We want a floor-standing six-axis industrial robot arm for moulding shops. It reaches into an injection moulding machine, takes the part out and puts it down on a belt or table. We're a small specialist maker and sell through dealers, about 600 arms a year. The dealer's own fitters install and repair them with hand tools, so nothing should need to come back to us for a routine job. An arm may also sit in a dealer's store for six months without power, and it has to know its position when it's switched on.

It carries 10 kg including the gripper, with the centre of mass up to 100 mm in front of the tool flange and 50 mm off its axis. Reach is 1,705 mm from the first axis to the wrist centre. The base should turn at least 300°, the three main axes should manage 150°/s and the three wrist axes 220°/s. It should come back to a point within ±0.1 mm. If power fails, nothing may drop. If the control fails at full speed, the three main axes must still be stopped mechanically, and the dealer must be able to put right whatever that damages.

The tool side is ISO 9409-1-50-4-M6. Motor supply is 220 V AC; the drives and the stop circuit live in a separate cabinet, which isn't your job. Customers also want a 6 mm air line brought up to the elbow. Moulding shops are dusty and get splashed, so IP54. Keep the arm under 200 kg, and its base, sockets included, inside 600 × 600 mm of floor. Dealers move it with a fork truck whose tines are 80 × 40 mm.

**Design reasoning**

## What the load asks of each joint

The worst static case is the arm stretched out level. The payload then hangs 600 + 915 + 230 = 1,745 mm from the shoulder: 98 N × 1.745 m = 171 N m. I estimate the links, drives included, at 26 kg (lower arm), 19 kg (elbow), 16 kg (forearm and fork) and 5 kg (hand). They add about 460 N m.

Rated torque is motor torque × ratio × efficiency (0.8 cycloidal, 0.7 strain wave), or the reducer's rating if that is lower, rounded down.

| Axis | Static need, N m | Motor and total ratio | Rated / peak, N m | Speed, °/s | Motor, rpm |
|---|---|---|---|---|---|
| J1 | none | 2 kW, 113 | 575 / 1,500 | 190 | 3,580 |
| J2 | 630 | 2 kW, 153 | 780 / 1,960 | 173 | 4,410 |
| J3 | 265 | 1 kW, 126 | 320 / 960 | 223 | 4,680 |
| J4 | 25 | 400 W, 100 | 76 / 216 | 250 | 4,170 |
| J5 | 25 | 200 W, 80 | 34 / 74 | 270 | 3,600 |
| J6 | 5 | 100 W, 80 | 17 / 43 | 336 | 4,480 |

About J1 the stretched arm has an inertia near 100 kg m². Peak torque brings it to 190°/s in 3.3 × 100 / 1,500 = 0.22 s.

## Where the motors go

| Question | Taken | Rejected | Why it loses |
|---|---|---|---|
| Shoulder | 2 kW motor, no spring | 1 kW motor with a balancing spring | 3.2 × 153 × 0.8 = 392 N m; the spring must supply 240 N m more, and the dealer has to handle it loaded |
| Elbow | Motor and reducer in the elbow | Push rod from the shoulder | J3 turns through 160°; even with the crank set midway, the rod's lever falls to cos 80° = 17% of it at both ends. The elbow drive weighs 8.7 kg and costs J2 only 51 N m |
| J1 | Motor beside the axis, 26:80 gears | Motor on the axis | It would block the centre, and the cables would have to follow 330° of turn outside |
| J6 | Motor in the hand | Belt and bevel gears through J5 | Bevels need shimming, and J5 would turn J6 with it |

The lower arm is single-sided. The elbow housing hangs on its inner face, which brings the forearm back into the plane of the J1 axis. The price is an overhung load on the J2 and J3 reducers' own bearings.

Full reach is 190 + 600 + √(910² + 95²) = 1,705 mm. It needs J3 at +84°, and J3 goes to +85°. Downward it folds only to -75°, because the forearm would meet the turret at -81°.

The J6 motor gives the hand a tail that sweeps about 92 mm round J5, so the fork's throat lies 97 mm behind that axis.

## Joints that must not slip

Eighteen M8 and six M10 hold the arm to the J2 carrier. At preloads of 22 and 36 kN and a friction of 0.12 they slip at 18 × 22 × 0.12 × 82 + 6 × 36 × 0.12 × 62 = 5,500 N m, against a peak of 1,960. Steel plates spread the heads' load on the aluminium.

Pilots centre the flanges, and seven of them are clocked by a dowel. On J1, J2, J3 and J6 the dowel enters a radial slot, so pin and pilot cannot fight.

The forearm's thinnest tube is about 92 mm outside and 78 inside. Four times its static 90 N m, about what J3's peak torque can put on it, gives 360,000 / 36,900 = 10 MPa. An overrun into J3's stop, at 27 kN × 107 mm = 2,900 N m, makes that about 30. Sand-cast A356-T6 yields near 165 MPa and endures about 60, so stiffness and castable walls set its thickness, not strength.

## Stopping a runaway

J1 carries ½ × 100 × 3.32² = 550 J at full speed. If the drive still pushes, its 1,500 N m take up 9 of the 31 kN at which the dog bends; that work has yet to go into the sums for all three stops. Buffers hold the drive's peak torque; in an overrun a soft steel piece bends. At J1 that is a dog under the turret, at J2 a padded finger, at J3 an oval loop. Each comes off from outside. That the castings survive isn't shown: the stress at the dog's hole and at the lugs must be worked out before release.

## Pieces and how 600 a year makes them

Sand casting suits hollow links at this number: patterns and cores pay back, which permanent tooling of this size would not. It asks for 1.2° of draft, 3 mm of stock on machined faces and blended junctions. Iron is 2.7 times as dense as aluminium, so it stays in the base, where weight loads no motor.

| Pieces | Material | Process |
|---|---|---|
| Base | cast iron | sand cast, milled |
| Turret, lower arm, elbow housing, forearm, fork, hand | aluminium A356, T6 | sand cast with cores, machined |
| Wrist and elbow covers | aluminium A356 | gravity die cast |
| J1 wheel and pinion | 42CrMo4, bought tempered | turned, bores ground, hobbed |
| J4 ring, J4 pulley, tail cap, J6 motor plate | 6061-T6 | turned, the pulley's teeth milled |
| J1 sleeve, trunnion, pinion cap | C45 | turned |
| J1 stop | C45 | milled |
| Stop dog; J2 and J3 stops | S355, soft | turned; milled |
| Tool flange | stainless 303 | turned |
| Most lids, plates and brackets | S235 | laser cut, some bent |
| Belt lid, floor plate | 5052-H32 | laser cut |
| J4 sleeve; glide disc; conduit saddles | acetal | turned; laser cut; milled |
| Gaskets | foam | die cut |

Bought: servo motors with brakes and absolute encoders, three cycloidal and three strain wave reducers, belts, bearings, seals, buffers, conduit fittings and sockets.

## Getting wires past six joints

Under J1 the bundle makes a loose loop on an acetal disc, then rises through a 52 mm sleeve. In the turret the J1 and J2 motors' cables leave it. A 28.5 mm conduit carries the rest and the air hose through the hollow arm. Clamps at both ends of the arm give J2 a loop of 460 mm and J3 one of 320, so neither joint pulls on the other's. Through J4 the wires lie loose in an acetal sleeve. At J5 two leads wind like a clock spring inside the fork's cheek.

Two lithium cells keep the encoders' turn counts. Each can do it alone for 2,400 / 0.4 = 6,000 h, or 250 days.

## Building it and opening it again

The order is base with J1 reducer, wheel, turret, J1 motor, J2 drive and lower arm. The elbow is built on the bench and screwed on, followed by J4 ring, forearm and the finished wrist. The arm's harness and the covers come last.

For service:
- The connector plate draws out 90 mm with its battery tray and everything plugged in.
- A lid over the J4 belt and a cover on the fork open the belts for tensioning; the J4 motor plate's screws are loosened through the elbow's rear window.
- J1 to J3 have grease inlets and outlets; the wrist is greased for life.
- Reamed holes take pins or gauges that set each axis to zero.

## Verdict on each target

| Target | Verdict |
|---|---|
| 10 kg at 100 / 50 mm | Drive torque met statically on every axis, J3 the tightest with 265 of 320 N m; the tilting load on the reducers' bearings must be worked out against the makers' ratings |
| Reach 1,705 mm | Met |
| Turn 300° | Met, 330° |
| 150 and 220°/s | To be tested: the lowest are 173 and 250, but the motors then run above their rated 3,000 rpm (limit 5,000) |
| ±0.1 mm | To be tested; J1 gear play alone is 0.14 / 80 / 36.75 × 1,705 = 0.08 mm at the wrist, and the reducers' lost motion has to be added first |
| Under 200 kg | Met on estimate: a like arm suggests 150 kg, the sum of the pieces nearer 170; to be weighed |
| 600 × 600 mm | Met, 500 × 535 with sockets |
| Tines 80 × 40 | Met, tunnels 96 × 72, and 83 wide at the floor, where the drum's foot is rounded |
| Nothing drops | To be tested; every motor has a brake, and J2's must hold 630 / 153 = 4.1 N m |
| Mechanical stops | To be tested by overrun, and J1's dog also at peak torque, where it just reaches yield: its 22 mm neck must be made thicker |
| IP54 | To be tested |
| 220 V, tool flange, air at elbow | Met: six 220 V motors; four M6 on a 50 mm circle round a 31.5 mm recess; a 6 mm hose to the elbow's rear lid |
| Six months' memory | Met with fresh cells, 250 days on one |
| Dealer repair by hand | To be tested on a first arm |
| 600 a year | Processes chosen for it; not costed |

Weak spots still open:
- The J5 leads bend to an estimated 13 mm radius, under five times the encoder cable's 3 mm diameter. They need a wider coil or a cable rated for that bend, then a life test.
- The J1 teeth are only about 30 HRC, because they are not hardened after hobbing. Their pitting life has to be calculated; if it is short, they must be hardened and ground.
- Where screw notches run out into cast skin, the edges need deburring by hand.

design.py (build123d, millimetres) builds the pieces and their assembly, and ends with product, the parts list, where each made piece names the folder of its shop programs. Its other words: bodies: what moves as one, the first standing still; joins: how the copies of a body hold; joints: a tree, each at 0 in the pose drawn; couples: gears, screws, belts and cables; order: each copy with the way it comes from, and how far; show: about six seconds of the product at work; stands: false if it is held, hung or bolted down; mounted: what a wall, door or bench holds; yearly: how many are made in a year; spec: the ratings, loads, sizes and flows of such a product; drives: what moves each axis; tools: tool points with their payload; harnesses: wires and cables with their ends, holds and runs, cut to length. Part 1 of 5:

FILE: design.py
"""Six-axis industrial robot arm: 10 kg payload, 1,705 mm to the wrist centre."""

import math
from dataclasses import dataclass, replace
from functools import cache

from build123d import *


# ---------------------------------------------------------------- how features are stated

WAYS = {"+X": (1, 0, 0), "-X": (-1, 0, 0), "+Y": (0, 1, 0), "-Y": (0, -1, 0), "+Z": (0, 0, 1), "-Z": (0, 0, -1)}
PITCH = {3: 0.5, 4: 0.7, 5: 0.8, 6: 1, 8: 1.25, 10: 1.5, 12: 1.75}  # ISO 261, coarse
CLEARANCE = {3: 3.4, 4: 4.5, 5: 5.5, 6: 6.6, 8: 9, 10: 11, 12: 13.5}  # ISO 273, medium
CAP_HEAD = {3: (5.5, 2.5), 4: (7, 3), 5: (8.5, 4), 6: (10, 5), 8: (13, 6), 10: (16, 8), 12: (18, 10)}  # ISO 4762: head, key
KEYWAY, KEY_PLAY = {3: 1.4, 5: 2.3, 6: 2.8}, 0.3  # DIN 6885: depth in the hub by the width of the key
BONDED_SEAL = (3.6, 7.5, 1)  # bore, diameter, thickness: under the M3 screws that pass an outer wall
WASHER = {4: (4.3, 8, 1), 5: (5.3, 10, 1), 8: (8.4, 16, 1.6), 10: (10.5, 20, 2)}  # bore, diameter, thickness: ISO 7089, and DIN 6798 A at the earth screws
PLUG_THREAD, PLUG_PITCH, PLUG_LENGTH = 10, 1, 8  # DIN 906 and DIN 908
LARGE_DRILL = 13  # above it, drills come in half millimetres
REAMER_SHORT = 1  # of the drill's cone
HOME = Location()


def spot(way, x=0, y=0, z=0):
    """A place on a face that looks that way."""
    return Location(Plane((x, y, z), x_dir=WAYS["+Y" if "X" in way else "+X"], z_dir=WAYS[way]))


def polar(r, angle, centre=(0, 0)):
    return centre[0] + r * math.cos(math.radians(angle)), centre[1] + r * math.sin(math.radians(angle))


def spaced(count, first=0):
    return [first + k * 360 / count for k in range(count)]


def spots(way, level, points):
    """Places on one face; the points are its other two coordinates, in the order x, y, z."""
    k = "XYZ".index(way[1])
    return [spot(way, *p[:k], level, *p[k:]) for p in points]


def bolt_circle(way, level, d, angles, centre=(0, 0)):
    return spots(way, level, [polar(d / 2, a, centre) for a in angles])


def corners(a, b, centre=(0, 0)):
    return [(centre[0] + i * a / 2, centre[1] + j * b / 2) for i, j in ((1, 1), (-1, 1), (-1, -1), (1, -1))]


@dataclass(frozen=True)
class Seat:
    """A round machined face or bore: its floor lies at `at`, and it is clear for `height` above."""
    name: str
    at: Location
    d: float
    height: float
    lead: float = 0  # lead-in chamfer of a bore that fits, H7


@dataclass(frozen=True)
class Flat:
    """An oblong machined face."""
    name: str
    at: Location
    length: float
    width: float
    height: float
    corner: float = 10  # radius that the end mill leaves


@dataclass(frozen=True)
class Holes:
    """Drilled holes, with a thread, or with a spot face or counterbore `sink` high above their mouths."""
    name: str
    at: list
    d: float
    depth: float
    thread: float = 0
    pitch: float = 0
    thread_depth: float = 0
    sink_d: float = 0
    sink: float = 0
    point: float = 140  # of the drill
    reamed: bool = False  # H7

    def drilled(self):
        """The drill leaves stock for a reamer."""
        return round(self.d - (0.5 if self.d > LARGE_DRILL else 0.2), 1) if self.reamed else self.d

    def tip(self):
        return self.drilled() / 2 / math.tan(math.radians(self.point / 2))

    def threads(self):
        return [{"male": False, "d": self.thread, "pitch": self.pitch, "from": tuple(p.position), "to": tuple((p * Pos(Z=-self.thread_depth)).position)} for p in self.at]


def tapped_holes(name, at, size, depth, pitch=None, **sink):
    pitch = pitch or PITCH[size]
    return Holes(name, at, round(size - pitch + 0.01, 1), depth + math.ceil(2.5 * pitch), size, pitch, depth, **sink)


@dataclass(frozen=True)
class Screws:
    """Socket screws whose heads bear at `at`, in the frame of their body, and which clamp `grip`, their washers included."""
    name: str
    body: str
    size: int
    length: int
    grip: float
    at: list
    finish: str = "zinc steel"
    washer: bool = False

    def seats(self):
        return [p * Pos(Z=-WASHER[self.size][2]) for p in self.at] if self.washer else self.at

    def clear(self, place=HOME, sink=0, sink_d=0, behind=False):
        mouths = [p * spot("-Z", z=-self.grip) for p in self.at] if behind else self.seats()
        bearing = WASHER[self.size][1] if self.washer else CAP_HEAD[self.size][0]
        return Holes(self.name, [place.inverse() * p for p in mouths], CLEARANCE[self.size], self.grip + 1, sink_d=sink_d or bearing + 2, sink=sink)

    def under_seals(self):
        return replace(self, grip=self.grip - BONDED_SEAL[2], at=[p * Pos(Z=-BONDED_SEAL[2]) for p in self.at])

    def tapped(self, place=HOME, depth=0, **sink):
        depth = depth or math.ceil(self.length - self.grip + 1.6 * PITCH[self.size])
        return tapped_holes(self.name, [place.inverse() * p * Pos(Z=-self.grip) for p in self.at], self.size, depth, **sink)


@dataclass(frozen=True)
class Dowel:
    """A parallel pin that clocks a flange: `at` lies in the joint, in the frame of its body, and looks out of the piece that it is pressed into."""
    name: str
    body: str
    piece: str
    d: int
    length: int
    at: Location

    def hole(self, place=HOME):
        return Holes(self.name, [place.inverse() * self.at], self.d, self.length / 2 + 2, reamed=True)

    def mate(self, place=HOME):
        return replace(self, at=self.at * Rot(X=180)).hole(place)

    def slot(self, place=HOME):
        """In place of the mating hole, along the flange's radius: the pilot centres, and the pin only clocks."""
        depth = self.length / 2 + 1
        return Flat(f"slot of the {self.name}", place.inverse() * self.at * spot("-Z", z=depth), self.d + 2 * DOWEL_ROOM, self.d + SLIP, depth, DOWEL_CORNER[self.d])


@dataclass(frozen=True)
class Steps:
    """A turned shape that begins at `start`: (diameter, where it ends) for each step outside and inside."""
    start: float
    outside: list
    inside: list = ()
    edge: float = 0.5  # chamfer on every outer corner

    def line(self, inner=False):
        """The (diameter, z) corners of the outside or of the bore."""
        steps, way, z, points = self.inside if inner else self.outside, -1 if inner else 1, self.start, []
        for k, (d, end) in enumerate(steps):
            before, after = (j not in range(len(steps)) or way * (d - steps[j][0]) > 2 * self.edge for j in (k - 1, k + 1))
            points += [(d - 2 * way * self.edge, z), (d, z + self.edge)] if before else [(d, z)]
            points += [(d, end - self.edge), (d - 2 * way * self.edge, end)] if after else [(d, end)]
            z = end
        return points or [(0, self.start), (0, self.outside[-1][1])]

    def section(self):
        return self.line() + self.line(inner=True)[::-1]


@dataclass(frozen=True)
class Servo:
    """AC servo motor: the flange seats on z = 0, the shaft points to -z, the sockets to +x."""
    name: str
    bought: str
    grams: int
    square: float
    corner: float
    flange: float
    pilot: tuple  # diameter, length
    circle: float
    screw: int
    length: float
    cap: tuple  # diameter, length
    shaft: tuple  # diameter, length, thread in its end
    key: tuple  # DIN 6885: width, length
    sockets: tuple  # z of the power and of the encoder socket
    plugs: tuple
    seal: tuple = ()  # outside and width of the lip seal in the pilot


@dataclass(frozen=True)
class Cycloid:
    """Cycloidal reducer: the case's flange seats on z = 0, the carrier's face looks to +z."""
    name: str
    bought: str
    grams: int
    ratio: float
    case: Steps
    carrier: tuple  # diameter, z behind its flange, z of its face
    back: float  # z of the carrier's rear plate
    bearing: tuple  # bore, outside, width
    centre: float  # hole through the carrier
    cranks: float  # their circle
    gear: Steps  # the input gear


@dataclass(frozen=True)
class StrainWave:
    """Strain wave reducer with a crossed roller bearing: it seats on z = 0, the output looks to +z."""
    name: str
    bought: str
    grams: int
    ratio: int
    case: Steps
    bearing: Steps
    output: Steps  # with its flexspline
    generator: Steps


@dataclass(frozen=True)
class Belt:
    """A toothed belt from a pulley at the origin, with a groove at the angle `groove`, to one along +x."""
    teeth: tuple
    centres: float
    groove: float

    def layout(self):
        """Pitch radii, slant and length of the free runs, and how far along the upper run the first tooth lies."""
        r1, r2 = map(pitch_radius, self.teeth)
        slant = math.asin((r1 - r2) / self.centres)
        return r1, r2, slant, self.centres * math.cos(slant), (math.radians(90 - self.groove) - slant) * r1 % BELT_PITCH

    def driven_groove(self):
        _, r2, slant, run, phase = self.layout()
        return 90 - math.degrees(slant + (phase - run) % BELT_PITCH / r2)


@dataclass(frozen=True)
class Gasket:
    """A foam frame under a lid: its outlines are (length, width, corner), and a spacer stands at each of the lid's screws."""
    outside: tuple
    inside: tuple
    points: list

    def spacers(self, seat):
        return [seat * Pos(*p) for p in self.points]


def oblong(d, span=0):
    return d + span, d, d / 2


def pitch_radius(teeth):
    return teeth * BELT_PITCH / math.tau


def on_shaft(motor, out):
    """A place on a motor's shaft, in line with its key."""
    return motor * Rot(X=180) * Pos(Z=out)


# ---------------------------------------------------------------- axes

SHOULDER_X, SHOULDER_Z = 190, 398  # J2 from J1 and from the floor
ARM_LENGTH = 600  # J2 to J3
ELBOW_RISE = 95  # J3 to the line of J4
FOREARM_LENGTH = 910  # along J4 to J5
FLANGE_X = 130  # J5 to the tool flange
LEAN, WRIST_LIFT = 30, 35
RANGES = {"J1": (-165, 165), "J2": (-95 - LEAN, 70 - LEAN), "J3": (-75, 85), "J4": (-180, 180), "J5": (-115 - WRIST_LIFT, 115 - WRIST_LIFT), "J6": (-360, 360)}
# J3 folds by the shorter part of its 160 degrees, since the forearm would meet the turret at -81; the controller keeps the wrist off turret, base and floor.
SHOULDER = (SHOULDER_X, SHOULDER_Z)

# Each link has x along it and y along its hinge.
ARM = Pos(SHOULDER_X, 0, SHOULDER_Z) * Rot(Y=-90 - LEAN)
ELBOW = ARM * Pos(X=ARM_LENGTH) * Rot(Y=90)
FOREARM = ELBOW * Pos(Z=ELBOW_RISE)
WRIST = FOREARM * Pos(X=FOREARM_LENGTH)
HAND = WRIST * Rot(Y=-WRIST_LIFT)
ALONG_X, ALONG_Y = spot("+X"), spot("+Y")

# ---------------------------------------------------------------- shop sizes

# The aluminium sand castings are solution treated, quenched and aged to T6 before they are machined.
DRAFT = 1.2  # on sand castings
STOCK = 3  # on their machined faces
BLEND, SMALL_BLEND = 6, 3  # where their forms meet, and on lugs, pads and rims
PRINT = 25  # how far cores reach out of a casting
SHEET, HEAVY_SHEET, PLATE = 2.28, 3.04, 4.76  # stock thicknesses
GASKET, GASKET_SPACER = 3, (4.2, 6, 2)  # bore, diameter and height of the spacers: the foam is squeezed by a third
ON_GASKET = Pos(Z=GASKET_SPACER[2])
BEND_RADIUS, LID_CORNER, BLOCK_CORNER = 3.5, 5, 3
SLIP, LINK_SLIP = 0.04, 0.1  # a spigot is so much under its bore: on the drives, and between two castings
PRESS, SHAFT_PRESS = 0.02, 0.01  # interference of a bearing in its seat (N7) and on its shaft (k6)
PILOT_SLIP = 0.01  # a ring that floats, or a gear on its pilot (g6)
DOWEL_ROOM, DOWEL_CORNER = 1, {4: 1.7, 8: 3.3}  # room at each end of a dowel's slot, and the radius that the end mill leaves
EDGE_BREAK = 0.3  # on the open edges of the castings' machined faces; where the mill breaks them it is not drawn

# ---------------------------------------------------------------- motors and reducers

# The shafts of the J1, J2, J3 and J6 motors stand in their reducers' grease: these motors come with a lip seal in the pilot
ROUND_PLUGS, FLAT_PLUGS = ("M23 6", "M12 8"), ("Micro-Fit 2x3", "JST GH 7")
SERVO_130 = Servo("Servo 2 kW", "AC servo motor 130 frame, 220 V 2 kW, 6.4 N m, 3000 rpm rated, 5000 at most, 24 V brake, absolute encoder, with oil seal", 7800,
                  square=130, corner=165, flange=13, pilot=(110, 8), circle=145, screw=8, length=190, cap=(104, 28), shaft=(22, 55, 6), key=(6, 28), sockets=(112, 160), plugs=ROUND_PLUGS, seal=(40, 7))
SERVO_80 = Servo("Servo 1 kW", "AC servo motor 80 frame, 220 V 1 kW, 3.2 N m, 3000 rpm rated, 5000 at most, 24 V brake, absolute encoder, with oil seal", 3300,
                 square=80, corner=104, flange=8, pilot=(70, 6), circle=90, screw=6, length=126, cap=(66, 18), shaft=(19, 35, 6), key=(6, 20), sockets=(78, 108), plugs=("Mega-Fit 2x3", "JST GH 7"), seal=(35, 6))
SERVO_60 = Servo("Servo 400 W", "AC servo motor 60 frame, 220 V 400 W, 1.27 N m, 3000 rpm rated, 5000 at most, 24 V brake, absolute encoder", 1600,
                 square=60, corner=80, flange=7, pilot=(50, 3), circle=70, screw=4, length=106, cap=(50, 16), shaft=(14, 30, 5), key=(5, 20), sockets=(48, 72), plugs=("Mini-Fit 2x3", "JST GH 7"))
SERVO_60_SHORT = replace(SERVO_60, name="Servo 200 W", bought="AC servo motor 60 frame, 220 V 200 W, 0.64 N m, 3000 rpm rated, 5000 at most, 24 V brake, absolute encoder", grams=1200, length=88, sockets=(58, 78), plugs=FLAT_PLUGS)
SERVO_40 = Servo("Servo 100 W", "AC servo motor 40 frame, 220 V 100 W, 0.32 N m, 3000 rpm rated, 5000 at most, 24 V brake, absolute encoder, with oil seal", 650,
                 square=40, corner=54, flange=5, pilot=(30, 2.5), circle=46, screw=4, length=88, cap=(34, 16), shaft=(8, 25, 3), key=(3, 12), sockets=(58, 73), plugs=FLAT_PLUGS, seal=(18, 3))
SOCKET_HEIGHT, SOCKET_BLOCK = 6, (18, 13)  # the motors' sockets

WHEEL_PILOT, J1_CIRCLE = 80, 274  # the J1 reducer's pilot for the wheel, and the circle of its case: twenty even places, two of them for pins
WHEEL_LIP = (76, 83, 1.5)  # bore, diameter and height of the lip by which the wheel hangs on its bearing; the pilot ends under the same ring
J1_CASE_ANGLES = [a for a in spaced(20) if a % 180]
J1_REDUCER = Cycloid("J1 reducer", "hollow cycloidal reducer size 100, 36.75 to 1, 980 N m, bore 66, output sealed", 19500, 36.75,
                     case=Steps(0, [(294 - SLIP, 14), (248, 66.5)], [(214, 50), (201, 66.5)]), carrier=(200 - SLIP, 51, 72), back=10, bearing=(184, 214, 10),
                     centre=66, cranks=144, gear=Steps(-8.8, [(WHEEL_PILOT - PILOT_SLIP, -4), (104, 1), (84, 9)], [(73, -7), (66, 9)]))
J2_REDUCER = Cycloid("J2 reducer", "cycloidal reducer size 80, 153 to 1, 784 N m, output sealed", 12000, 153,
                     case=Steps(-16, [(190 - SLIP, 0), (230, 15), (198, 26)], [(172, 26)]), carrier=(182 - SLIP, 27, 43), back=-16, bearing=(148, 172, 11),
                     centre=42, cranks=92, gear=Steps(-38, [(36, 13)], [(22, 7), (6.6, 13)]))
J3_REDUCER = Cycloid("J3 reducer", "cycloidal reducer size 42, 126 to 1, 412 N m, output sealed", 5400, 126,
                     case=Steps(-14, [(130 - SLIP, 0), (172, 9), (138, 20)], [(118, 20)]), carrier=(130 - SLIP, 21, 38), back=-14, bearing=(100, 118, 9),
                     centre=34, cranks=66, gear=Steps(-32, [(30, 0)], [(19, -6), (6.6, 0)]))
PLANET_WIDTH, DISC_GAP = 7, 1
J4_REDUCER = StrainWave("J4 reducer", "strain wave reducer, hollow unit size 32 with tapped cover, 50 to 1, 76 N m, bore 36", 4300, 50,
                        case=Steps(-32.5, [(115 - SLIP, 0), (147, 11), (122, 21)], [(45, -21), (82, 1), (110, 15), (98, 21)]),
                        bearing=Steps(1, [(110, 15)], [(84.06, 15)]), output=Steps(-19, [(81, 1.5), (84, 15.5), (97 - SLIP, 25)], [(78, 1), (45, 25)]),
                        generator=Steps(-39.5, [(54 - SLIP, -33), (44, -19), (77, -8), (44, 24)], [(36, 24)]))
J5_REDUCER = StrainWave("J5 reducer", "strain wave reducer, unit size 20 with input shaft, 80 to 1, 34 N m", 1200, 80,
                        case=Steps(-7, [(94, 0), (70 - SLIP, 28)], [(15, -2), (52, 17), (65, 28)]),
                        bearing=Steps(17, [(65, 28)], [(52.02, 28)]), output=Steps(0, [(51, 17), (52 - SLIP, 36)], [(48.5, 17), (12, 36)]),
                        generator=Steps(-30, [(13.98, 0), (47.5, 9)]))
J6_REDUCER = StrainWave("J6 reducer", "strain wave reducer, closed unit size 17, 80 to 1, 22 N m", 1400, 80,
                        case=Steps(-4, [(72 - SLIP, 0), (102, 47)], [(40, 2), (44, 27), (76, 39), (65, 47)], edge=0.8),
                        bearing=Steps(27, [(76, 39)], [(56.06, 39)]), output=Steps(4, [(43, 27.5), (56, 39.5), (63, 43)], [(40.5, 25), (20, 43)]),
                        generator=Steps(-1, [(18, 4), (39.5, 13), (14, 16)], [(8, 13), (3.4, 16)]))

# ---------------------------------------------------------------- base

BASE_SQUARE, BASE_CORNER, FOOT = 500, 62, 110
PLATE_UNDER, BASE_PARTING, PLATE_TOP, PLATE_EDGE = 12, 26, 34, 5
PLATE_RIM, PLATE_RIB, FOOT_INNER = 12, 14, 244  # round and between the pockets underneath
FLOOR_BOLTS, FLOOR_HOLE, FLOOR_PIN, FLOOR_PIN_Y = 400, 18, 12, 162
DRUM_D, DRUM_BORE, DRUM_TOP, DRUM_BLEND = 272, 254, 128, 14
DECK_UNDER, DECK_HOLE, DECK_SEAT = 106, 104, 124
DRAIN_ANGLE, DRAIN_R, DRAIN_Z, DRAIN_D = 45, 86, 115, 9  # J1's grease outlet runs down through the carrier and out through the deck
DRAIN_RING, DRAIN_RING_STEP = (10.6, 1.8), 1.4  # the O-ring between them
TUNNEL_LENGTH, TUNNEL_INNER_Y, TUNNEL_Y, TUNNEL_TOP, TUNNEL_WALL = 146, 139, 244, 114, 8  # for fork tines up to 80 x 40
GUSSET_THICK, GUSSET_REACH, GUSSET_TOP = 18, 218, 116
BOX_X, BOX_WIDTH, BOX_TOP = -250, 150, 126  # connector box
BOX_MOUTH, BOX_Z = (116, 92), 70
PANEL_SIZE, SOCKET_AT, ENCODER_SOCKET_AT, UNION_AT = (144, 108), (0, -22), (-36, 22), (36, 14)
SOCKET_FLANGE, SOCKET_SCREWS, SOCKET_CUTOUT = (43, 113), (32, 103), (35, 85)  # heavy-duty housing 16B
SOCKET_FLANGE_T, SOCKET_OUT, SOCKET_IN = 4, 27, 16
SOCKET_SEAL, SOCKET_SEAL_FITTED = 1, 0.8  # the flat seal that comes with the housing
ROUND_SOCKET, ROUND_SOCKET_NUT = Steps(-12, [(20, 5), (23, 22)]), (24, 4)  # M23 panel socket on an M20 thread
TRAY_Z, TRAY_SIZE, TRAY_TAB, TRAY_NECK = 26, (106, 112), (26, 42), 16
BOARD_SIZE, BOARD_THICK, BOARD_HOLES, BOARD_CENTRE, SPACER = (74, 66), 1.6, (65, 57), (-186, -21), 5
CELL_D, CELL_LENGTH, CELL_X, CELL_Y = 14.5, 50, -228, 34  # ER14505
STRAP_SIZE, STRAP_SCREWS, STRAP_SPACER = (14, 45), 35.2, 18
CELL_PAD = (14, 28, 5)  # foam, squeezed by 30%
FLOOR_PLATE_D, FLOOR_PLATE_Z = 280, 14
GLIDE_DISC_D, GLIDE_DISC_THICK = 250, 3  # the J1 cable loop slides on it
BRACKET_WIDTH, BRACKET_FOOT, BRACKET_SCREWS, BRACKET_SCREW_X = 30, 22, 18, 14
SHORT_LEG, LONG_LEG = 54, 80
BRACKET_NECK, BRACKET_BAR = 12, 10  # the bar at its end takes cable ties
EARTH_X, EARTH_SCREW_Y, EARTH_BOSS = -96, 33, (16, 98)  # diameter and z of the two bosses as cast
EARTH_BAR_SIZE, EARTH_WAYS, EARTH_PITCH = (10, 78, 10), 8, 6.5
UNION, UNION_NUT = Steps(-16, [(14, 4), (12, 14)], [(6, -8), (4, 6), (6, 14)]), (17, 4)  # bulkhead union of the air line
STOP_SIZE, STOP_X, STOP_SCREW_X = (94, 28, 49), -175, 33
STOP_ANVIL, STOP_FLOOR, STOP_PLAY = (66, 33), 121, 0.2  # length and height of the end that the dog strikes; z and play of the block's pocket
STOP_SPINE, STOP_FILLET, POCKET_CORNER = (44, 103), 5, 6.5  # width and z of the rib under the pocket
DOG_X, BUFFER_X, BUFFER_Z, BUFFER, BUFFER_STUD = 167, -162, 141, (25, 13), (6, 7)

PANEL_SEAT = spot("-X", BOX_X, 0, BOX_Z)
PANEL_GASKET = Gasket((*PANEL_SIZE, LID_CORNER), (*BOX_MOUTH, 4), [(side * 66, z) for side in (-1, 1) for z in (-44, 0, 44)])
PANEL = PANEL_SEAT * ON_GASKET
SOCKET_SEAT = PANEL * Pos(*SOCKET_AT, PLATE) * Rot(Z=90)
SOCKET = SOCKET_SEAT * Pos(Z=SOCKET_SEAL_FITTED)
ENCODER_SOCKET = PANEL * Pos(*ENCODER_SOCKET_AT, PLATE)
EARTH_BAR = spot("-Z", EARTH_X, 0, EARTH_BOSS[1] + 2)
EARTH_POINTS = [(EARTH_X, side * EARTH_SCREW_Y) for side in (-1, 1)]
EARTH_TERMINALS = [spot("-X", -EARTH_BAR_SIZE[0] / 2, (k - (EARTH_WAYS - 1) / 2) * EARTH_PITCH, EARTH_BAR_SIZE[2] / 2) for k in range(EARTH_WAYS)]
TRAY = Pos(PANEL.position.X, 0, TRAY_Z)
TRAY_TOP = TRAY_Z + HEAVY_SHEET
BOARD = Pos(*BOARD_CENTRE, TRAY_TOP + SPACER)
SPACERS = spots("+Z", TRAY_TOP, corners(*BOARD_HOLES, BOARD_CENTRE))
CELLS = [spot("+X", CELL_X, CELL_Y + side * CELL_D / 2, TRAY_TOP + CELL_D / 2) for side in (-1, 1)]
STRAP = Pos(CELL_X + CELL_LENGTH / 2, CELL_Y, TRAY_TOP + STRAP_SPACER)
STRAP_SPACERS = [STRAP * Pos(0, side * STRAP_SCREWS / 2, -STRAP_SPACER) for side in (-1, 1)]
FLOOR_PLATE_SEAT = spot("-Z", z=FLOOR_PLATE_Z)
FLOOR_GASKET = Gasket(oblong(FLOOR_PLATE_D), oblong(DRUM_BORE), [polar(133.5, a) for a in spaced(6, 30)])
FLOOR_PLATE = FLOOR_PLATE_SEAT * ON_GASKET
BASE_BRACKET = spot("-Z", z=DECK_UNDER) * Rot(Z=-135) * Pos(X=95)
DRAIN_PORT = Rot(Z=DRAIN_ANGLE) * Pos(DRAIN_R, 0, DECK_SEAT)
DRAIN_PLUG = Rot(Z=DRAIN_ANGLE) * spot("+X", DRUM_D / 2, 0, DRAIN_Z)
J1_STOP = Pos(STOP_X, 0, STOP_FLOOR)
BUFFERS = [spot(way, BUFFER_X, side * STOP_SIZE[1] / 2, BUFFER_Z) for way, side in (("-Y", -1), ("+Y", 1))]


def bracket_screws(place, level, turn=HOME, x=BRACKET_SCREW_X):
    return [place * Pos(x, side * BRACKET_SCREWS / 2, level) * turn for side in (-1, 1)]


# ---------------------------------------------------------------- turret

TURRET_D, TURRET_UNDER, TURRET_SEAT, TURRET_TOP = 312, 180, 196, 222
DOME_D, DOME_TOP = 216, 234  # over the wheel
CHEEK_D, CHEEK_NEAR, CHEEK_FAR, CHEEK_WALL = 252, -57, 24, 13
NOSE_X, NOSE_Z, NECK_ANGLE = 186, 228, -46  # the neck runs from the nose up to the cheek
NOSE_LOBE, NOSE_BLENDS = [(100, -116), (146, -70), (183, -66)], (40, 12)  # the flange sweeps out to the nose
NECK_POCKET, NECK_POCKET_AT = (20, 14, 14), (136, 232)
CABLE_BOX_X, CABLE_BOX_Y, CABLE_BOX_TOP, CABLE_BOX_WALL = (-37, 80), (-100, 70), 328, 10
TURRET_LID_SIZE, TURRET_LID_CENTRE, TURRET_MOUTH = (66, 84), (2, 20), (42, 60)
NECK_RIB_X, NECK_RIB_THICK, NECK_RIB_Y, NECK_RIB_TOP = 116, 12, -76, 268
J1_MOTOR_Z, PEDESTAL_D, PEDESTAL_PAD = 284, 100, 22
CHEEK_FLOOR, J2_BOSS, J2_MOTOR_Y = -16, 166, -9  # the boss keeps the motor's screws out of the grease
WHEEL_TEETH, PINION_TEETH, MODULE, BACKLASH = 80, 26, 2, 0.07  # the play of both gears takes up 0.19 of radial error, and makes 0.08 at the wrist
J1_CENTRES = MODULE * (WHEEL_TEETH + PINION_TEETH) / 2
WHEEL_Z, WHEEL_ROOM, PINION_ROOM, SEAL_Z = 200, 180, 62, 218
J1_SEAL, J1_BEARING = (60, 80, 8), (60, 78, 10)  # DIN 3760; 6812
WHEEL_WIDTH = 15
WHEEL_TOP = WHEEL_WIDTH + WHEEL_LIP[2]
WHEEL = Steps(0, [(MODULE * (WHEEL_TEETH + 2), WHEEL_WIDTH), (WHEEL_LIP[1], WHEEL_TOP)],
              [(WHEEL_PILOT, WHEEL_WIDTH - J1_BEARING[2]), (J1_BEARING[1] - PRESS, WHEEL_WIDTH), (WHEEL_LIP[0], WHEEL_TOP)], edge=0.3)
PINION = Steps(0, [(MODULE * (PINION_TEETH + 2), 17), (38, 74)], [(SERVO_130.shaft[0], 74)])
PINION_CAP = Steps(-3, [(32, 0), (21.8, 10)], [(11, 5), (6.6, 10)])
J1_SLEEVE = Steps(-5, [(96, 0), (66 - SLIP, 12), (64, 81), (J1_BEARING[0] + SHAFT_PRESS, 104)], [(52, 104)], edge=1)
SLEEVE_RING, SLEEVE_GROOVE = (61.5, 2.65), (61.7, 3.15, 4)  # an O-ring, and diameter, width and z of its groove
CIRCLIP_GROOVE, CIRCLIP_SIZE = (57, 2.15), (5.8, 2)  # DIN 471 60 x 2: diameter and width of the groove, width and thickness of the ring
# The buffers hold the drives' peak torque. In an overrun at full speed the dog's neck bends at 31 kN and takes J1's 550 J in 37 degrees,
# a J2 stop's pad and finger take 430 J at 37 kN, and a J3 stop flattens by 8 mm and takes 205 J at 19 to 27 kN; the bent piece is then replaced.
DOG_SHANK, DOG_GROOVE = (22, 50), (18, 6, -45)  # diameter and length in the turret; diameter, width and z of the set screw's groove
DOG = Steps(-DOG_SHANK[1], [(DOG_SHANK[0] - SLIP, 24), (26, 49)], edge=0.8)
STOP_BLOCK, STOP_BLOCK_R, STOP_BLOCK_Y, STOP_ANGLES = (22, 46, 78), 139, -30, (-13, 193)
STOP_ROOT, STOP_FINGER = 29, 19  # height of the block's root, and thickness of the finger behind its pad
STOP_PAD, STOP_PAD_CORNER = (STOP_BLOCK[0], STOP_BLOCK[1] - STOP_FINGER, STOP_BLOCK[2] - STOP_ROOT - STOP_FILLET), 2
STOP_EAR, STOP_SHOULDER = (38, 50), [(100, -20), (100, -72), (149, -33), (149, -20)]  # the ear under a block, and the shoulder behind it (along and across its radius)
STOP_MARGIN, J3_STOP_MARGIN = 1.2, 0.5  # degrees from the end of a range to the buffer
ZERO_LUG, ZERO_LUG_ANGLE = (20, 18), 99  # height, width
ZERO_PIN, GAUGE_PIN, GAUGE_SPAN = 8, 5, 40
J1_ZERO_AT, J1_ZERO_EAR, J2_ZERO_R = (-30, 167), (26, 28), 137
RATING_PLATE_SIZE, RATING_PLATE_AT = (42, 24), (180, 248)
CONDUIT_D = 28.5  # over its corrugations
FITTING_THREAD, FITTING_PITCH, FITTING_BORE = 32, 1.5, 26
FITTING_NUT, FITTING_NECK = (56, 14), (41, 32)
FITTING_SOCKET, FITTING_CLAWS, FITTING_MOUTH = 6, 22, 32  # z of the socket's floor and of its claws, diameter of its mouth
GLAND_NUT, GLAND_HEIGHT = 38, 28  # M32
MOTOR_CABLE, ENCODER_CABLE, HAND_CABLE = 10, 4, 3  # diameters
GLAND_HOLES = {"motor 1": (MOTOR_CABLE, -6, 0), "motor 2": (MOTOR_CABLE, 6, 0), "encoder 1": (ENCODER_CABLE, 0, -8.5), "encoder 2": (ENCODER_CABLE, 0, 8.5)}  # in its insert

J1_PLACE = spot("-Z", z=TURRET_SEAT)
J1_MOTOR = Pos(-J1_CENTRES, 0, J1_MOTOR_Z) * Rot(Z=90)
J1_PINION = Pos(-J1_CENTRES, 0, WHEEL_Z) * Rot(Z=90)
J2_PLACE = spot("-Y", SHOULDER_X, CHEEK_NEAR, SHOULDER_Z)
J1_BEARING_PLACE = Pos(Z=WHEEL_Z + WHEEL.inside[0][1])
CIRCLIP_Z = WHEEL_Z + WHEEL.outside[0][1] - DECK_SEAT  # along the sleeve
J2_MOTOR = spot("+Y", SHOULDER_X, J2_MOTOR_Y, SHOULDER_Z) * Rot(Z=180)
J2_INPUT = on_shaft(J2_MOTOR, J2_MOTOR_Y - CHEEK_NEAR)
TURRET_LID_SEAT = Pos(*TURRET_LID_CENTRE, CABLE_BOX_TOP)
TURRET_GASKET = Gasket((*TURRET_LID_SIZE, LID_CORNER), (*TURRET_MOUTH, 10), corners(54, 72))
TURRET_LID = TURRET_LID_SEAT * ON_GASKET
GLAND = TURRET_LID * Pos(Z=SHEET)
DOG_PLACE = spot("-Z", DOG_X, 0, TURRET_UNDER)
DOG_SCREW_SIZE = (5, 12)
DOG_SCREW = spot("+Y", DOG_X, DOG_GROOVE[0] / 2 + DOG_SCREW_SIZE[1], TURRET_UNDER - DOG_GROOVE[2] - DOG_GROOVE[1] / 2)
TURRET_BRACKET = spot("-Y", -11, CABLE_BOX_Y[1] - CABLE_BOX_WALL, 282)
TURRET_FITTING = spot("-Y", -6, CABLE_BOX_Y[0], 273)
STOP_RADII = [spot("-Y", SHOULDER_X, 0, SHOULDER_Z) * Rot(Z=a) for a in STOP_ANGLES]
STOP_BLOCKS = [radius * Pos(STOP_BLOCK_R, 0, -STOP_BLOCK_Y) * Rot(Z=turn) for radius, turn in zip(STOP_RADII, (0, 180))]
STOP_PADS = [block * Pos(0, STOP_FINGER / 2, STOP_ROOT + STOP_FILLET) for block in STOP_BLOCKS]
RATING_PLATE = spot("-Y", RATING_PLATE_AT[0], CHEEK_NEAR - STOCK, RATING_PLATE_AT[1])

# ---------------------------------------------------------------- lower arm

ARM_PARTING, ARM_INNER, ARM_FLANK, ARM_EDGE, ARM_WALL = -140, -120, 2500, 13, 7
ARM_ARCH = [(-130, -162), (310, -196), (696, -169)]  # x, y of the outer face
ARM_WINDOW, ARM_WINDOW_Y = 76, (-178, -138)  # from each recess into the hollow
ARM_HOLLOW_X, RECESS_WALL = (92, 538), 11  # the hollow runs on beside the windows, up to the recesses' walls
ARM_PAD_X, ARM_PAD_HOLES, ARM_PAD_BOSS, ARM_PAD_Y = (178, 474), (32, 52), 20, -197  # for accessories
ARM_LUG, ARM_LUG_Y = (119, 149), -62  # the stop lug's flanks run between these radii, square to the pads
# A saddle and its cap clamp the conduit at each end of the arm, so that J2 and J3 have a loop each.
SADDLE_X, SADDLE_SIZE, SADDLE_SCREWS = (131, 506), (15.88, 68, 18.5), 54
SADDLE_SQUEEZE, SADDLE_RIB, SADDLE_LEAD = 0.3, (26, 1.4), 1.5  # bore and width of the rib that lies in a corrugation
SPOKE, HUB_DRAFT, HUB_RELIEF = 10, 1.5, 8
CLUSTER_POCKET, CLUSTER_PLATE = 12.5, 11.5  # reach of pocket and washer plate beyond the screws


@dataclass(frozen=True)
class Hub:
    """An end of the lower arm; levels are y."""
    x: float
    d: float
    recess: float
    boss: float
    floor: float
    pocket: float
    seat: float
    relief: float  # diameter of the grease room in its middle
    skirt: list  # (diameter, y) of the hollow that covers the reducer
    clusters: list
    outer: tuple  # radius, and angles of a cluster's screws
    inner: tuple

    def screws(self, row):
        return [p for c in self.clusters for p in bolt_circle("-Y", self.pocket - HEAVY_SHEET, 2 * row[0], [c + a for a in row[1]], (self.x, 0))]

    def plates(self):
        return [spot("-Y", self.x, self.pocket) * Rot(Z=c) for c in self.clusters]


SHOULDER_HUB = Hub(0, 252, 224, 74, floor=-121, pocket=-114, seat=-100, relief=90, skirt=[(237, -60), (235, -84), (206, -87), (204, -93)],
                   clusters=spaced(3, 60), outer=(82, [-35, -21, -7, 7, 21, 35]), inner=(62, [-10, 10]))
ELBOW_HUB = Hub(ARM_LENGTH, 184, 162, 46, floor=-139, pocket=-133, seat=-121, relief=68, skirt=[(171, -94), (170, -103), (146, -105), (144, -114)],
                clusters=spaced(3), outer=(54, [-24, 0, 24]), inner=(45, [-8, 8]))
HUBS = (SHOULDER_HUB, ELBOW_HUB)
SPOKE_HEIGHT = 6
J2_CARRIER = spot("-Y", 0, CHEEK_NEAR) * Rot(Z=60)
SADDLES = [spot("+Y", x, ARM_WINDOW_Y[0] + SADDLE_SIZE[2]) for x in SADDLE_X]
SADDLE_CAPS = [saddle * Rot(X=180) for saddle in SADDLES]

# ---------------------------------------------------------------- elbow housing

ELBOW_HALF, ELBOW_EDGE, ELBOW_WALL = 83, 8, 8
ELBOW_FRONT, ELBOW_REAR, ELBOW_TOP, ELBOW_BELLY = 190, -24, 194, 124
BELLY_ANGLES, ELBOW_NAPE = (-50, -160), 86
J4_BOSS_D, J4_SEAT_X = 174, 201
J3_MOTOR_Y, J3_BOSS, J3_RING = -42, 124, (170, -64)
ELBOW_COVER_D, ELBOW_COVER_CENTRE, ELBOW_COVER_HEIGHT, ELBOW_COVER_MOUTH = 200, (9, -12), 24, 168
ELBOW_MOUTH, ELBOW_MOUTH_Z, ELBOW_LID_SIZE = (124, 88), 135, (148, 95)
ELBOW_LUG, ELBOW_LUG_R, ELBOW_LUG_ANGLES, ELBOW_LUG_Y = (28, 40), 109, (17, 146), -112  # they strike the stops of J3
ELBOW_LUG_SIDES, ELBOW_LUG_ROOM = (-1, 1), 4  # the side of each that strikes and is milled, and how far the mill stays off the other three
ELBOW_LUG_BACKING = (64, 68)  # the wall is thicker behind the front lug
J3_STOP_SIZE, J3_STOP_WALL, J3_BUFFER = (44, 30, 26), 5, (25, 5)  # an oval steel loop that flattens: length, height, width; the buffer on it
J3_STOP_R, J3_STOP_Y = 107, -99
J3_LUG, J3_LUG_Y, J3_LEDGE, J3_LUG_BACKING = (84, 130), -86, 10, (444, 96)  # the stops' lug on the lower arm, its ledge, and x and width of the thick wall under it
INLET_ANGLE, INLET_HEEL, INLET_SCREW_X = 127, 17.5, 19  # from the conduit's fitting to the bracket that takes the bundle's pull, and on to its screws
INLET_FOOT, INLET_LEG, INLET_NECK = 27, 33, (20, 27)  # the tie goes round its neck
J3_ZERO_Y = -90  # in the rear lug
J3_DRAIN_Y, J3_DRAIN_RIB = -62, 18  # the grease outlet runs in a rib to the back of the belly
BELT_LID_SIZE, BELT_LID_AT, BELT_WINDOW = (88, 120), (132, 12, 195), (64, 96)  # over the J4 belt, to lay it on, pull it tight and pluck it
BELT_PITCH, BELT_WIDTH, BELT_BACK, BELT_LAND, BELT_TOOTH = 5, 9, 1.2, 0.57, (2.8, 2)  # HTD 5M
GROOVE_DEPTH, GROOVE_ROOT, GROOVE_FLANK, GROOVE_TIP = 2.16, 1.6, 6, 0.48  # HTD 5M (ISO 13050, H5M): radius of the root, degrees a side, radius of the tips
PULLEY_HUB, PULLEY_FLANGE, PULLEY_FACE = (26, 7), 1.5, 11
PULLEY_MIDDLE = PULLEY_HUB[1] + PULLEY_FLANGE + PULLEY_FACE / 2
J4_TEETH, J4_CENTRES, J4_MOTOR_ANGLE = (20, 40), 60.4, 56  # belt 275 long
POST_LENGTH, POST_CIRCLE, POST_SPREAD, PLATE_EAR = 30, 100, 48, 19  # posts of the motor plate
SLOT_TRAVEL = 4  # for tightening the belts
J4_PULLEY = Steps(-3, [(58, 0), (63, 12)], [(54, 0), (37, 12)])  # as turned; the teeth are milled all round

J3_PLACE = spot("-Y", 0, -ELBOW_HALF)
J3_CARRIER = spot("-Y", ARM_LENGTH, -ELBOW_HALF)
J3_MOTOR = spot("+Y", 0, J3_MOTOR_Y) * Rot(Z=-90)
J3_INPUT = on_shaft(J3_MOTOR, J3_MOTOR_Y + ELBOW_HALF)
J4_PLACE = spot("+X", J4_SEAT_X, 0, ELBOW_RISE)
J4_BACK_X = J4_SEAT_X + J4_REDUCER.case.start
J4_OUTPUT = spot("+X", J4_SEAT_X)
J4_BELT = Belt(J4_TEETH, J4_CENTRES, -J4_MOTOR_ANGLE)
J4_INPUT = J4_PLACE * Rot(Z=J4_MOTOR_ANGLE + J4_BELT.driven_groove())
J4_PULLEY_PLACE = on_shaft(J4_INPUT, -J4_REDUCER.generator.start)
J4_MOTOR_AT = polar(J4_CENTRES, J4_MOTOR_ANGLE, (0, ELBOW_RISE))
J4_BELT_PLACE = spot("+X", J4_PULLEY_PLACE.position.X - J4_PULLEY.outside[-1][1] / 2, *J4_MOTOR_AT) * Rot(Z=J4_MOTOR_ANGLE + 180)
J4_PLATE = spot("+X", J4_BACK_X - POST_LENGTH - PLATE, *J4_MOTOR_AT)
J4_MOTOR = J4_PLATE * Rot(Y=180)
J4_MOTOR_PULLEY = on_shaft(J4_MOTOR, J4_BELT_PLACE.position.X - PULLEY_MIDDLE - J4_PLATE.position.X)
POSTS = bolt_circle("-X", J4_BACK_X, POST_CIRCLE, [J4_MOTOR_ANGLE - POST_SPREAD, J4_MOTOR_ANGLE + POST_SPREAD], (0, ELBOW_RISE))
ELBOW_COVER_SEAT = spot("+Y", ELBOW_COVER_CENTRE[0], ELBOW_HALF, ELBOW_COVER_CENTRE[1])
ELBOW_COVER_GASKET = Gasket(oblong(ELBOW_COVER_D - 2), oblong(ELBOW_COVER_MOUTH), [polar(91.5, a) for a in spaced(6)])
ELBOW_COVER = ELBOW_COVER_SEAT * ON_GASKET
ELBOW_LID_SEAT = spot("-X", ELBOW_REAR, 0, ELBOW_MOUTH_Z)
ELBOW_LID_GASKET = Gasket((*ELBOW_LID_SIZE, LID_CORNER), (ELBOW_MOUTH[0] - 2, ELBOW_MOUTH[1] - 4, 5), corners(136, 68))
ELBOW_LID = ELBOW_LID_SEAT * ON_GASKET
BELT_LID_SEAT = Pos(*BELT_LID_AT)
BELT_LID_GASKET = Gasket((*BELT_LID_SIZE, LID_CORNER), (*BELT_WINDOW, 8), corners(76, 108))
BELT_LID = BELT_LID_SEAT * ON_GASKET
UNIONS = [PANEL * Pos(*UNION_AT, PLATE), ELBOW * ELBOW_LID * Pos(10, 24, SHEET)]
ELBOW_FITTING = spot("-Y", 36, -ELBOW_HALF, 156)
INLET_BRACKET = ELBOW_FITTING * spot("-Z", z=-ELBOW_WALL) * Rot(Z=INLET_ANGLE) * Pos(X=INLET_HEEL)
ELBOW_BRACKET = spot("+Y", 104, ELBOW_WALL - ELBOW_HALF, 84) * Rot(Z=-90)


def flank(hub, angle, offset):
    """A stop face on the lower arm, beside the radius of what meets it: x runs outward, z looks at that radius."""
    return spot("-Y", hub.x) * Rot(Z=angle) * spot("-Y" if offset > 0 else "+Y", 0, offset)


J2_FLANKS = [flank(SHOULDER_HUB, angle - 90 - LEAN - end - side * STOP_MARGIN, -side * STOP_BLOCK[1] / 2) for angle, end, side in zip(STOP_ANGLES, RANGES["J2"], (-1, 1))]
J3_FLANKS = [flank(ELBOW_HUB, angle - 90 + end + side * J3_STOP_MARGIN, side * (ELBOW_LUG[1] / 2 + J3_BUFFER[1] + J3_STOP_SIZE[1]))
             for angle, end, side in zip(ELBOW_LUG_ANGLES, RANGES["J3"], ELBOW_LUG_SIDES)]
J3_STOPS = [Pos(Y=J3_STOP_Y) * face * Pos(X=J3_STOP_R) for face in J3_FLANKS]
J3_BUFFERS = [stop * Pos(Z=J3_STOP_SIZE[1]) for stop in J3_STOPS]
J3_LEDGE_Y = J3_STOP_Y - J3_STOP_SIZE[2] / 2

# ---------------------------------------------------------------- forearm

J4_RING = Steps(202.5, [(170, 259)], [(158, 223), (97, 226), (34, 238), (110, 259)], edge=0.8)
J4_SLEEVE = Steps(141, [(34 - 0.1, 238), (58, 242)], [(28, 242)], edge=1)
ROOT_X, TIP_X = 259, 612
FOREARM_OUTLINE = [(168, 298), (133, 320), (92, 566), (123, 588)]  # diameter, x between the two flanges
FOREARM_BLENDS = [16, 34, 30, 12]
FOREARM_BORE = [(96, 276), (116, 300), (118, 326), (78, 566), (72, 590)]
ROOT_SPIGOT, TIP_RECESS = (110 - LINK_SLIP, 5), (80, 5)
FOREARM_BOSS = (437, 20, 68)  # x, diameter, height
ROOT_RECESS = (16.5, 54)  # diameter, length above its floor
ROOT_SEAT = (9, 22.6, 8.5, 3.3)  # length, width, floor under the screw's axis, corner: the recess's floor is milled flat from the side
TIP_NOTCH = (26, 16, 5.4, 3.3)  # length, width, floor under the screw's axis, corner; square-ended
ROOT_CIRCLE, TIP_CIRCLE, PAIR_ANGLE = 148, 108, 15
FLANGE_ANGLES = [a + side * PAIR_ANGLE for a in spaced(4, 45) for side in (-1, 1)]

# ---------------------------------------------------------------- wrist

FORK_X = TIP_X - FOREARM_LENGTH
FORK_NECK = [(123, -274), (104, -260), (104, -205)]  # diameter, x
FORK_BORE = 66
FORK_BAR, FORK_HORN = (12, -276, -12), (8, -296, -8.5)  # diameter, x and y of a cast bar and of its horn for a cable tie
CHEEK_R, CHEEK_SPAN, CHEEK_POCKET, CHEEK_EDGE = 64, 195, 53, 7
NEAR_FACE, NEAR_WEB, NEAR_INNER = -97, -77, -68
FAR_FACE, FAR_WEB, FAR_INNER = 112, 86, 76
FORK_BODY_R, FORK_STEP, FORK_THROAT, FORK_THROAT_R, FORK_WALL = 56, [(-130, 56), (-114, 32), (-66, 26)], -97, 28, 6
FORK_WINDOW, FORK_WINDOW_NEAR = (78, 66), (92, 76)

COVER_EDGE, COVER_CROWN, COVER_HOLLOW, COVER_SCREW_R, COVER_NOTCH = 6.5, 9.5, (48, 4), 58.5, 14
J5_TEETH, J5_CENTRES, J5_PULLEY_OUT, J5_PLATE_D = 24, 192.5, 8, 96  # belt 505 long
J5_BEARING = (50, 65, 7)  # 6810
TRUNNION = Steps(-4, [(84, 0), (56 - SLIP, 9), (53.5, 10.7), (J5_BEARING[0] - PILOT_SLIP, 18)], [(42, 18)])  # the bearing floats on it, 0.3 off its shoulder: the J5 reducer locates the hand
CLIP_BORE, CLIP_WIDTH, CLIP_WALL, CLIP_REACH = 6, 10, 1.5, 10
CLIP_X, CLIP_ANGLE = -128, 30  # the clip is turned on its screw, and aims the J5 loop at the top of the cheek
HAND_FRONT, HAND_TAIL, HAND_D, HAND_TAIL_D = 77, -76, 102, 84
HAND_BORE = 64
HAND_SIDE_BORE = J5_BEARING[1] - 5
FINGER_THICK, FINGER_Y, FINGER_Z = 15.88, (-35, -56, -97), (12, 17, 28.9)  # the hand's bracket reaches through the trunnion, and holds the J6 leads
FINGER_TIE_Y, FINGER_EYE = -94, 6  # their tie goes through an eye, and round the bridge at its tip
HAND_HUB, HAND_BOSS = (118, 46, 74), (84, -66)  # diameter and y of the reducer's hub and of the bearing's boss
TAIL_CAP = Steps(-2, [(67.8, 0), (83, 7)], edge=1)
J6_PLATE = Steps(0, [(70, 8), (40 - SLIP, 10)], [(SERVO_40.pilot[0], 10)])
TOOL_FLANGE = Steps(-3, [(20 - SLIP, 0), (63, 10)])  # ISO 9409-1-50-4-M6; it shuts the reducer's bore
TOOL_CIRCLE, OUTPUT_CIRCLE = 50, 45  # of the tool's screws, and of the flange's own

J5_PLACE = spot("-Y", 0, FAR_WEB)
J5_PLATE = spot("+Y", -J5_CENTRES, FAR_WEB)
J5_MOTOR = spot("-Y", -J5_CENTRES, FAR_WEB) * Rot(Z=180)
J5_BELT = Belt((J5_TEETH, J5_TEETH), J5_CENTRES, 90)
J5_INPUT = J5_PLACE * Rot(Z=J5_BELT.driven_groove())
J5_PULLEYS = [on_shaft(shaft, J5_PULLEY_OUT) for shaft in (J5_MOTOR, J5_INPUT)]
J5_BELT_PLACE = spot("-Y", -J5_CENTRES, FAR_WEB + J5_PULLEY_OUT + PULLEY_MIDDLE)
SET_SCREW_HOLE = tapped_holes("Set screw", [spot("+X", PULLEY_HUB[0] / 2, 0, PULLEY_HUB[1] / 2)], 4, 4)
SET_SCREWS = [pulley * SET_SCREW_HOLE.at[0] for pulley in (ELBOW * J4_MOTOR_PULLEY, WRIST * J5_PULLEYS[0], WRIST * J5_PULLEYS[1])]
TRUNNION_PLACE = spot("+Y", 0, NEAR_WEB)
GASKETS = [spot("-Y", -CHEEK_SPAN / 2, NEAR_FACE), spot("+Y", -CHEEK_SPAN / 2, FAR_FACE)]
COVERS = [at * ON_GASKET for at in GASKETS]
COVER_POINTS = [*corners(CHEEK_SPAN, 2 * COVER_SCREW_R), *[(side * (CHEEK_SPAN / 2 + COVER_SCREW_R), 0) for side in (-1, 1)]]
COVER_GASKET = Gasket(oblong(2 * CHEEK_R + 1, CHEEK_SPAN), oblong(2 * CHEEK_POCKET - 2, CHEEK_SPAN), COVER_POINTS)
CLIP = spot("-Y", CLIP_X, NEAR_WEB - STOCK, CLIP_REACH) * Rot(Z=90 + CLIP_ANGLE) * Pos(X=-CLIP_REACH)
TAIL_PLACE = spot("-X", HAND_TAIL)
J6_PLACE = spot("+X", HAND_FRONT)
J6_PLATE_PLACE = spot("+X", HAND_FRONT + J6_REDUCER.case.start - J6_PLATE.outside[0][1])
J6_MOTOR = J6_PLATE_PLACE * Rot(Y=180)
J6_INPUT = J6_PLACE * Rot(Z=180)
TOOL_PLACE = spot("+X", FLANGE_X - TOOL_FLANGE.outside[-1][1])

# ---------------------------------------------------------------- screws: name, body, size, length, grip, places

# Class 12.9 on reducers, stops and the forearm's two flanges: on and in cast aluminium, M5 is drawn to 8 kN, M6 to 8.5, M8 to 22 and M10 to 36.
# Class 8.8 elsewhere, as on the motors and their plates, is drawn to half of that.
# The earth screws have serrated washers. All others are set in thread locker, which also seals the tapped holes that go through.
# Flange sealant closes the J1 case on the turret, the flanges of forearm and wrist, the unions, the gland and the fittings. Neither compound is drawn
FRAMES = {"base": HOME, "turret": HOME, "arm": ARM, "elbow": ELBOW, "forearm": FOREARM, "fork": WRIST, "hand": HAND, "flange": HAND,
          "J1 wheel": HOME, "J1 rotor": HOME, "J2 rotor": HOME, "J3 rotor": ELBOW, "J4 input": ELBOW, "J6 rotor": HAND}
BLACK = "blackened steel"


def motor_screws(name, body, servo, place, length):
    return Screws(name, body, servo.screw, length, servo.flange, [place * p for p in bolt_circle("+Z", servo.flange, servo.circle, spaced(4, 45))], BLACK)


def lid_screws(name, body, place, gasket, thick=SHEET, length=12, **more):
    return Screws(name, body, 4, length, thick + GASKET_SPACER[2], [place * p for p in spots("+Z", thick, gasket.points)], **more)


J1_CARRIER_SCREWS = Screws("J1 carrier screw", "base", 12, 30, 16, bolt_circle("-Z", DECK_SEAT - 16, 160, [c + a for c in spaced(3) for a in (-25, 0, 25)]))
J1_SLEEVE_SCREWS = Screws("J1 sleeve screw", "base", 5, 12, 5, bolt_circle("-Z", DECK_SEAT - 5, 82, spaced(4, 45)))
J1_STOP_SCREWS = Screws("J1 stop screw", "base", 12, 50, STOP_ANVIL[1], [J1_STOP * Pos(side * STOP_SCREW_X, 0, STOP_ANVIL[1]) for side in (-1, 1)], BLACK)
PANEL_SCREWS = lid_screws("Panel screw", "base", PANEL, PANEL_GASKET, PLATE, 14)
SOCKET_FIXING = Screws("Socket screw", "base", 4, 10, SOCKET_FLANGE_T + SOCKET_SEAL_FITTED, [SOCKET * p for p in spots("+Z", SOCKET_FLANGE_T, corners(*SOCKET_SCREWS))])
TRAY_SCREWS = Screws("Tray screw", "base", 3, 10, PLATE + BONDED_SEAL[2], spots("-X", PANEL.position.X - PLATE - BONDED_SEAL[2], [(0, TRAY_Z + 18), (0, TRAY_Z + 34)]))
BOARD_SCREWS = Screws("Board screw", "base", 3, 10, BOARD_THICK + SPACER, [p * Pos(Z=SPACER + BOARD_THICK) for p in SPACERS])
STRAP_FIXING = Screws("Strap screw", "base", 3, 25, STRAP_SPACER + HEAVY_SHEET, [p * Pos(Z=STRAP_SPACER + HEAVY_SHEET) for p in STRAP_SPACERS])
FLOOR_PLATE_SCREWS = lid_screws("Floor plate screw", "base", FLOOR_PLATE, FLOOR_GASKET)
BASE_BRACKET_SCREWS = Screws("Base bracket screw", "base", 4, 10, HEAVY_SHEET, bracket_screws(BASE_BRACKET, HEAVY_SHEET))
EARTH_SCREWS = Screws("Earth screw", "base", 5, 20, EARTH_BAR_SIZE[2] + WASHER[5][2], spots("-Z", EARTH_BAR.position.Z - EARTH_BAR_SIZE[2] - WASHER[5][2], EARTH_POINTS), washer=True)
BOND_SEAT = PANEL * spot("-Z", -51, SOCKET_AT[1])  # a serrated washer cuts the paint under the lug
BOND_SCREW = Screws("Bonding screw", "base", 4, 6, 2, [BOND_SEAT * Pos(Z=2)])
J1_WHEEL_SCREWS = Screws("J1 wheel screw", "J1 wheel", 5, 14, 9, bolt_circle("+Z", WHEEL_Z + 9, 94, spaced(6)))
TURRET_SCREWS = Screws("Turret screw", "turret", 10, 35, 22, bolt_circle("+Z", TURRET_SEAT + 22, J1_CIRCLE, [a for a in J1_CASE_ANGLES if 30 < a < 150 or 210 < a < 310]), washer=True)
J1_MOTOR_SCREWS = motor_screws("J1 motor screw", "turret", SERVO_130, J1_MOTOR, 25)
PINION_SCREW = Screws("J1 pinion screw", "J1 rotor", SERVO_130.shaft[2], 35, 24, [spot("-Z", -J1_CENTRES, 0, WHEEL_Z + 5)])
J2_CASE_SCREWS = Screws("J2 case screw", "turret", 8, 35, 15, bolt_circle("-Y", CHEEK_NEAR - 15, 214, spaced(16), SHOULDER))
J2_MOTOR_SCREWS = motor_screws("J2 motor screw", "turret", SERVO_130, J2_MOTOR, 25)
J2_GEAR_SCREW = Screws("J2 gear screw", "J2 rotor", SERVO_130.shaft[2], 16, 6, [J2_PLACE * Pos(Z=J2_REDUCER.gear.outside[-1][1])])
STOP_BLOCK_SCREWS = Screws("J2 stop screw", "turret", 10, 45, -STOP_BLOCK_Y, [p * spot("-Z", 0, side * 12, STOP_BLOCK_Y) for p in STOP_BLOCKS for side in (-1, 1)], washer=True)
TURRET_LID_SCREWS = lid_screws("Turret lid screw", "turret", TURRET_LID, TURRET_GASKET)
TURRET_BRACKET_SCREWS = Screws("Turret bracket screw", "turret", 3, 12, CABLE_BOX_WALL - 1, bracket_screws(TURRET_BRACKET, 1 - CABLE_BOX_WALL, Rot(X=180)))
RATING_SCREWS = Screws("Rating plate screw", "turret", 3, 8, SHEET, [RATING_PLATE * Pos(side * 15, 0, SHEET) for side in (-1, 1)])
J2_OUTER_SCREWS = Screws("J2 outer carrier screw", "arm", 8, 30, 14 + HEAVY_SHEET, SHOULDER_HUB.screws(SHOULDER_HUB.outer))
J2_INNER_SCREWS = Screws("J2 inner carrier screw", "arm", 10, 30, 14 + HEAVY_SHEET, SHOULDER_HUB.screws(SHOULDER_HUB.inner))
J3_CARRIER_SCREWS = Screws("J3 carrier screw", "arm", 10, 25, 12 + HEAVY_SHEET, ELBOW_HUB.screws(ELBOW_HUB.outer))
SADDLE_FIXING = Screws("Saddle screw", "arm", 5, 40, 8 + SADDLE_SIZE[2], spots("-Y", ARM_WINDOW_Y[0] - 8, [(x, side * SADDLE_SCREWS / 2) for x in SADDLE_X for side in (-1, 1)]))
J3_STOP_SCREWS = Screws("J3 stop screw", "arm", 4, 14, J3_STOP_WALL, [stop * Pos(Z=J3_STOP_WALL) for stop in J3_STOPS], BLACK)  # the key goes through the buffer's hole
J3_CASE_SCREWS = Screws("J3 case screw", "elbow", 8, 25, 9, bolt_circle("-Y", -ELBOW_HALF - 9, 152, spaced(16, 11.25)))
J3_MOTOR_SCREWS = motor_screws("J3 motor screw", "elbow", SERVO_80, J3_MOTOR, 16)
J3_GEAR_SCREW = Screws("J3 gear screw", "J3 rotor", SERVO_80.shaft[2], 16, 6, [J3_PLACE * Pos(Z=J3_REDUCER.gear.outside[-1][1])])
J4_CASE_SCREWS = Screws("J4 case screw", "elbow", 5, 25, 11, bolt_circle("+X", J4_SEAT_X + 11, 134, spaced(12), (0, ELBOW_RISE)))
J4_PULLEY_SCREWS = Screws("J4 pulley screw", "J4 input", 4, 16, 12, [J4_PULLEY_PLACE * p for p in bolt_circle("+Z", 12, 46, spaced(6))])
J4_MOTOR_SCREWS = motor_screws("J4 motor screw", "elbow", SERVO_60, J4_MOTOR, 12)
J4_PLATE_SCREWS = Screws("J4 plate screw", "elbow", 6, 12, PLATE, [p * Pos(Z=POST_LENGTH + PLATE) for p in POSTS])
ELBOW_BRACKET_SCREWS = Screws("Elbow bracket screw", "elbow", 3, 10, ELBOW_WALL - 1, bracket_screws(ELBOW_BRACKET, 1 - ELBOW_WALL, Rot(X=180)))
INLET_BRACKET_SCREWS = replace(ELBOW_BRACKET_SCREWS, name="Inlet bracket screw", at=bracket_screws(INLET_BRACKET, 1 - ELBOW_WALL, Rot(X=180), INLET_SCREW_X))
ELBOW_COVER_SCREWS = lid_screws("Elbow cover screw", "elbow", ELBOW_COVER, ELBOW_COVER_GASKET, 16, 25, finish=BLACK)
ELBOW_LID_SCREWS = lid_screws("Elbow lid screw", "elbow", ELBOW_LID, ELBOW_LID_GASKET)
BELT_LID_SCREWS = lid_screws("Belt lid screw", "elbow", BELT_LID, BELT_LID_GASKET)
ELBOW_BLANKS = Screws("Elbow blanking screw", "elbow", 4, 6, 0, spots("-Y", -ELBOW_HALF - 1, [(183, 101), (195, 94)]))  # in holes for the user's clips
HAND_BLANK = Screws("Hand blanking screw", "hand", 4, 6, 0, [spot("-Z", 0, 54, 2 - HAND_HUB[0] / 2)])
J4_RING_SCREWS = Screws("J4 ring screw", "forearm", 5, 20, 12, bolt_circle("+X", 238, 72, spaced(12)))
J4_SLEEVE_SCREWS = Screws("J4 sleeve screw", "forearm", 3, 10, 4, bolt_circle("+X", 242, 47, spaced(3)))
ROOT_SCREWS = Screws("Forearm screw", "forearm", 8, 45, 30, bolt_circle("+X", ROOT_X + 30, ROOT_CIRCLE, FLANGE_ANGLES), washer=True)
TIP_SCREWS = Screws("Fork screw", "forearm", 6, 35, 24, bolt_circle("-X", TIP_X - 24, TIP_CIRCLE, FLANGE_ANGLES))
J5_CASE_SCREWS = Screws("J5 case screw", "fork", 4, 16, 7, bolt_circle("+Y", FAR_WEB + 7, 83, spaced(8, 22.5)))
J5_MOTOR_SCREWS = motor_screws("J5 motor screw", "fork", SERVO_60_SHORT, J5_MOTOR, 12)
J5_PLATE_SCREWS = Screws("J5 plate screw", "fork", 5, 14, PLATE, [J5_PLATE * Pos(0, side * 40, PLATE) for side in (-1, 1)])
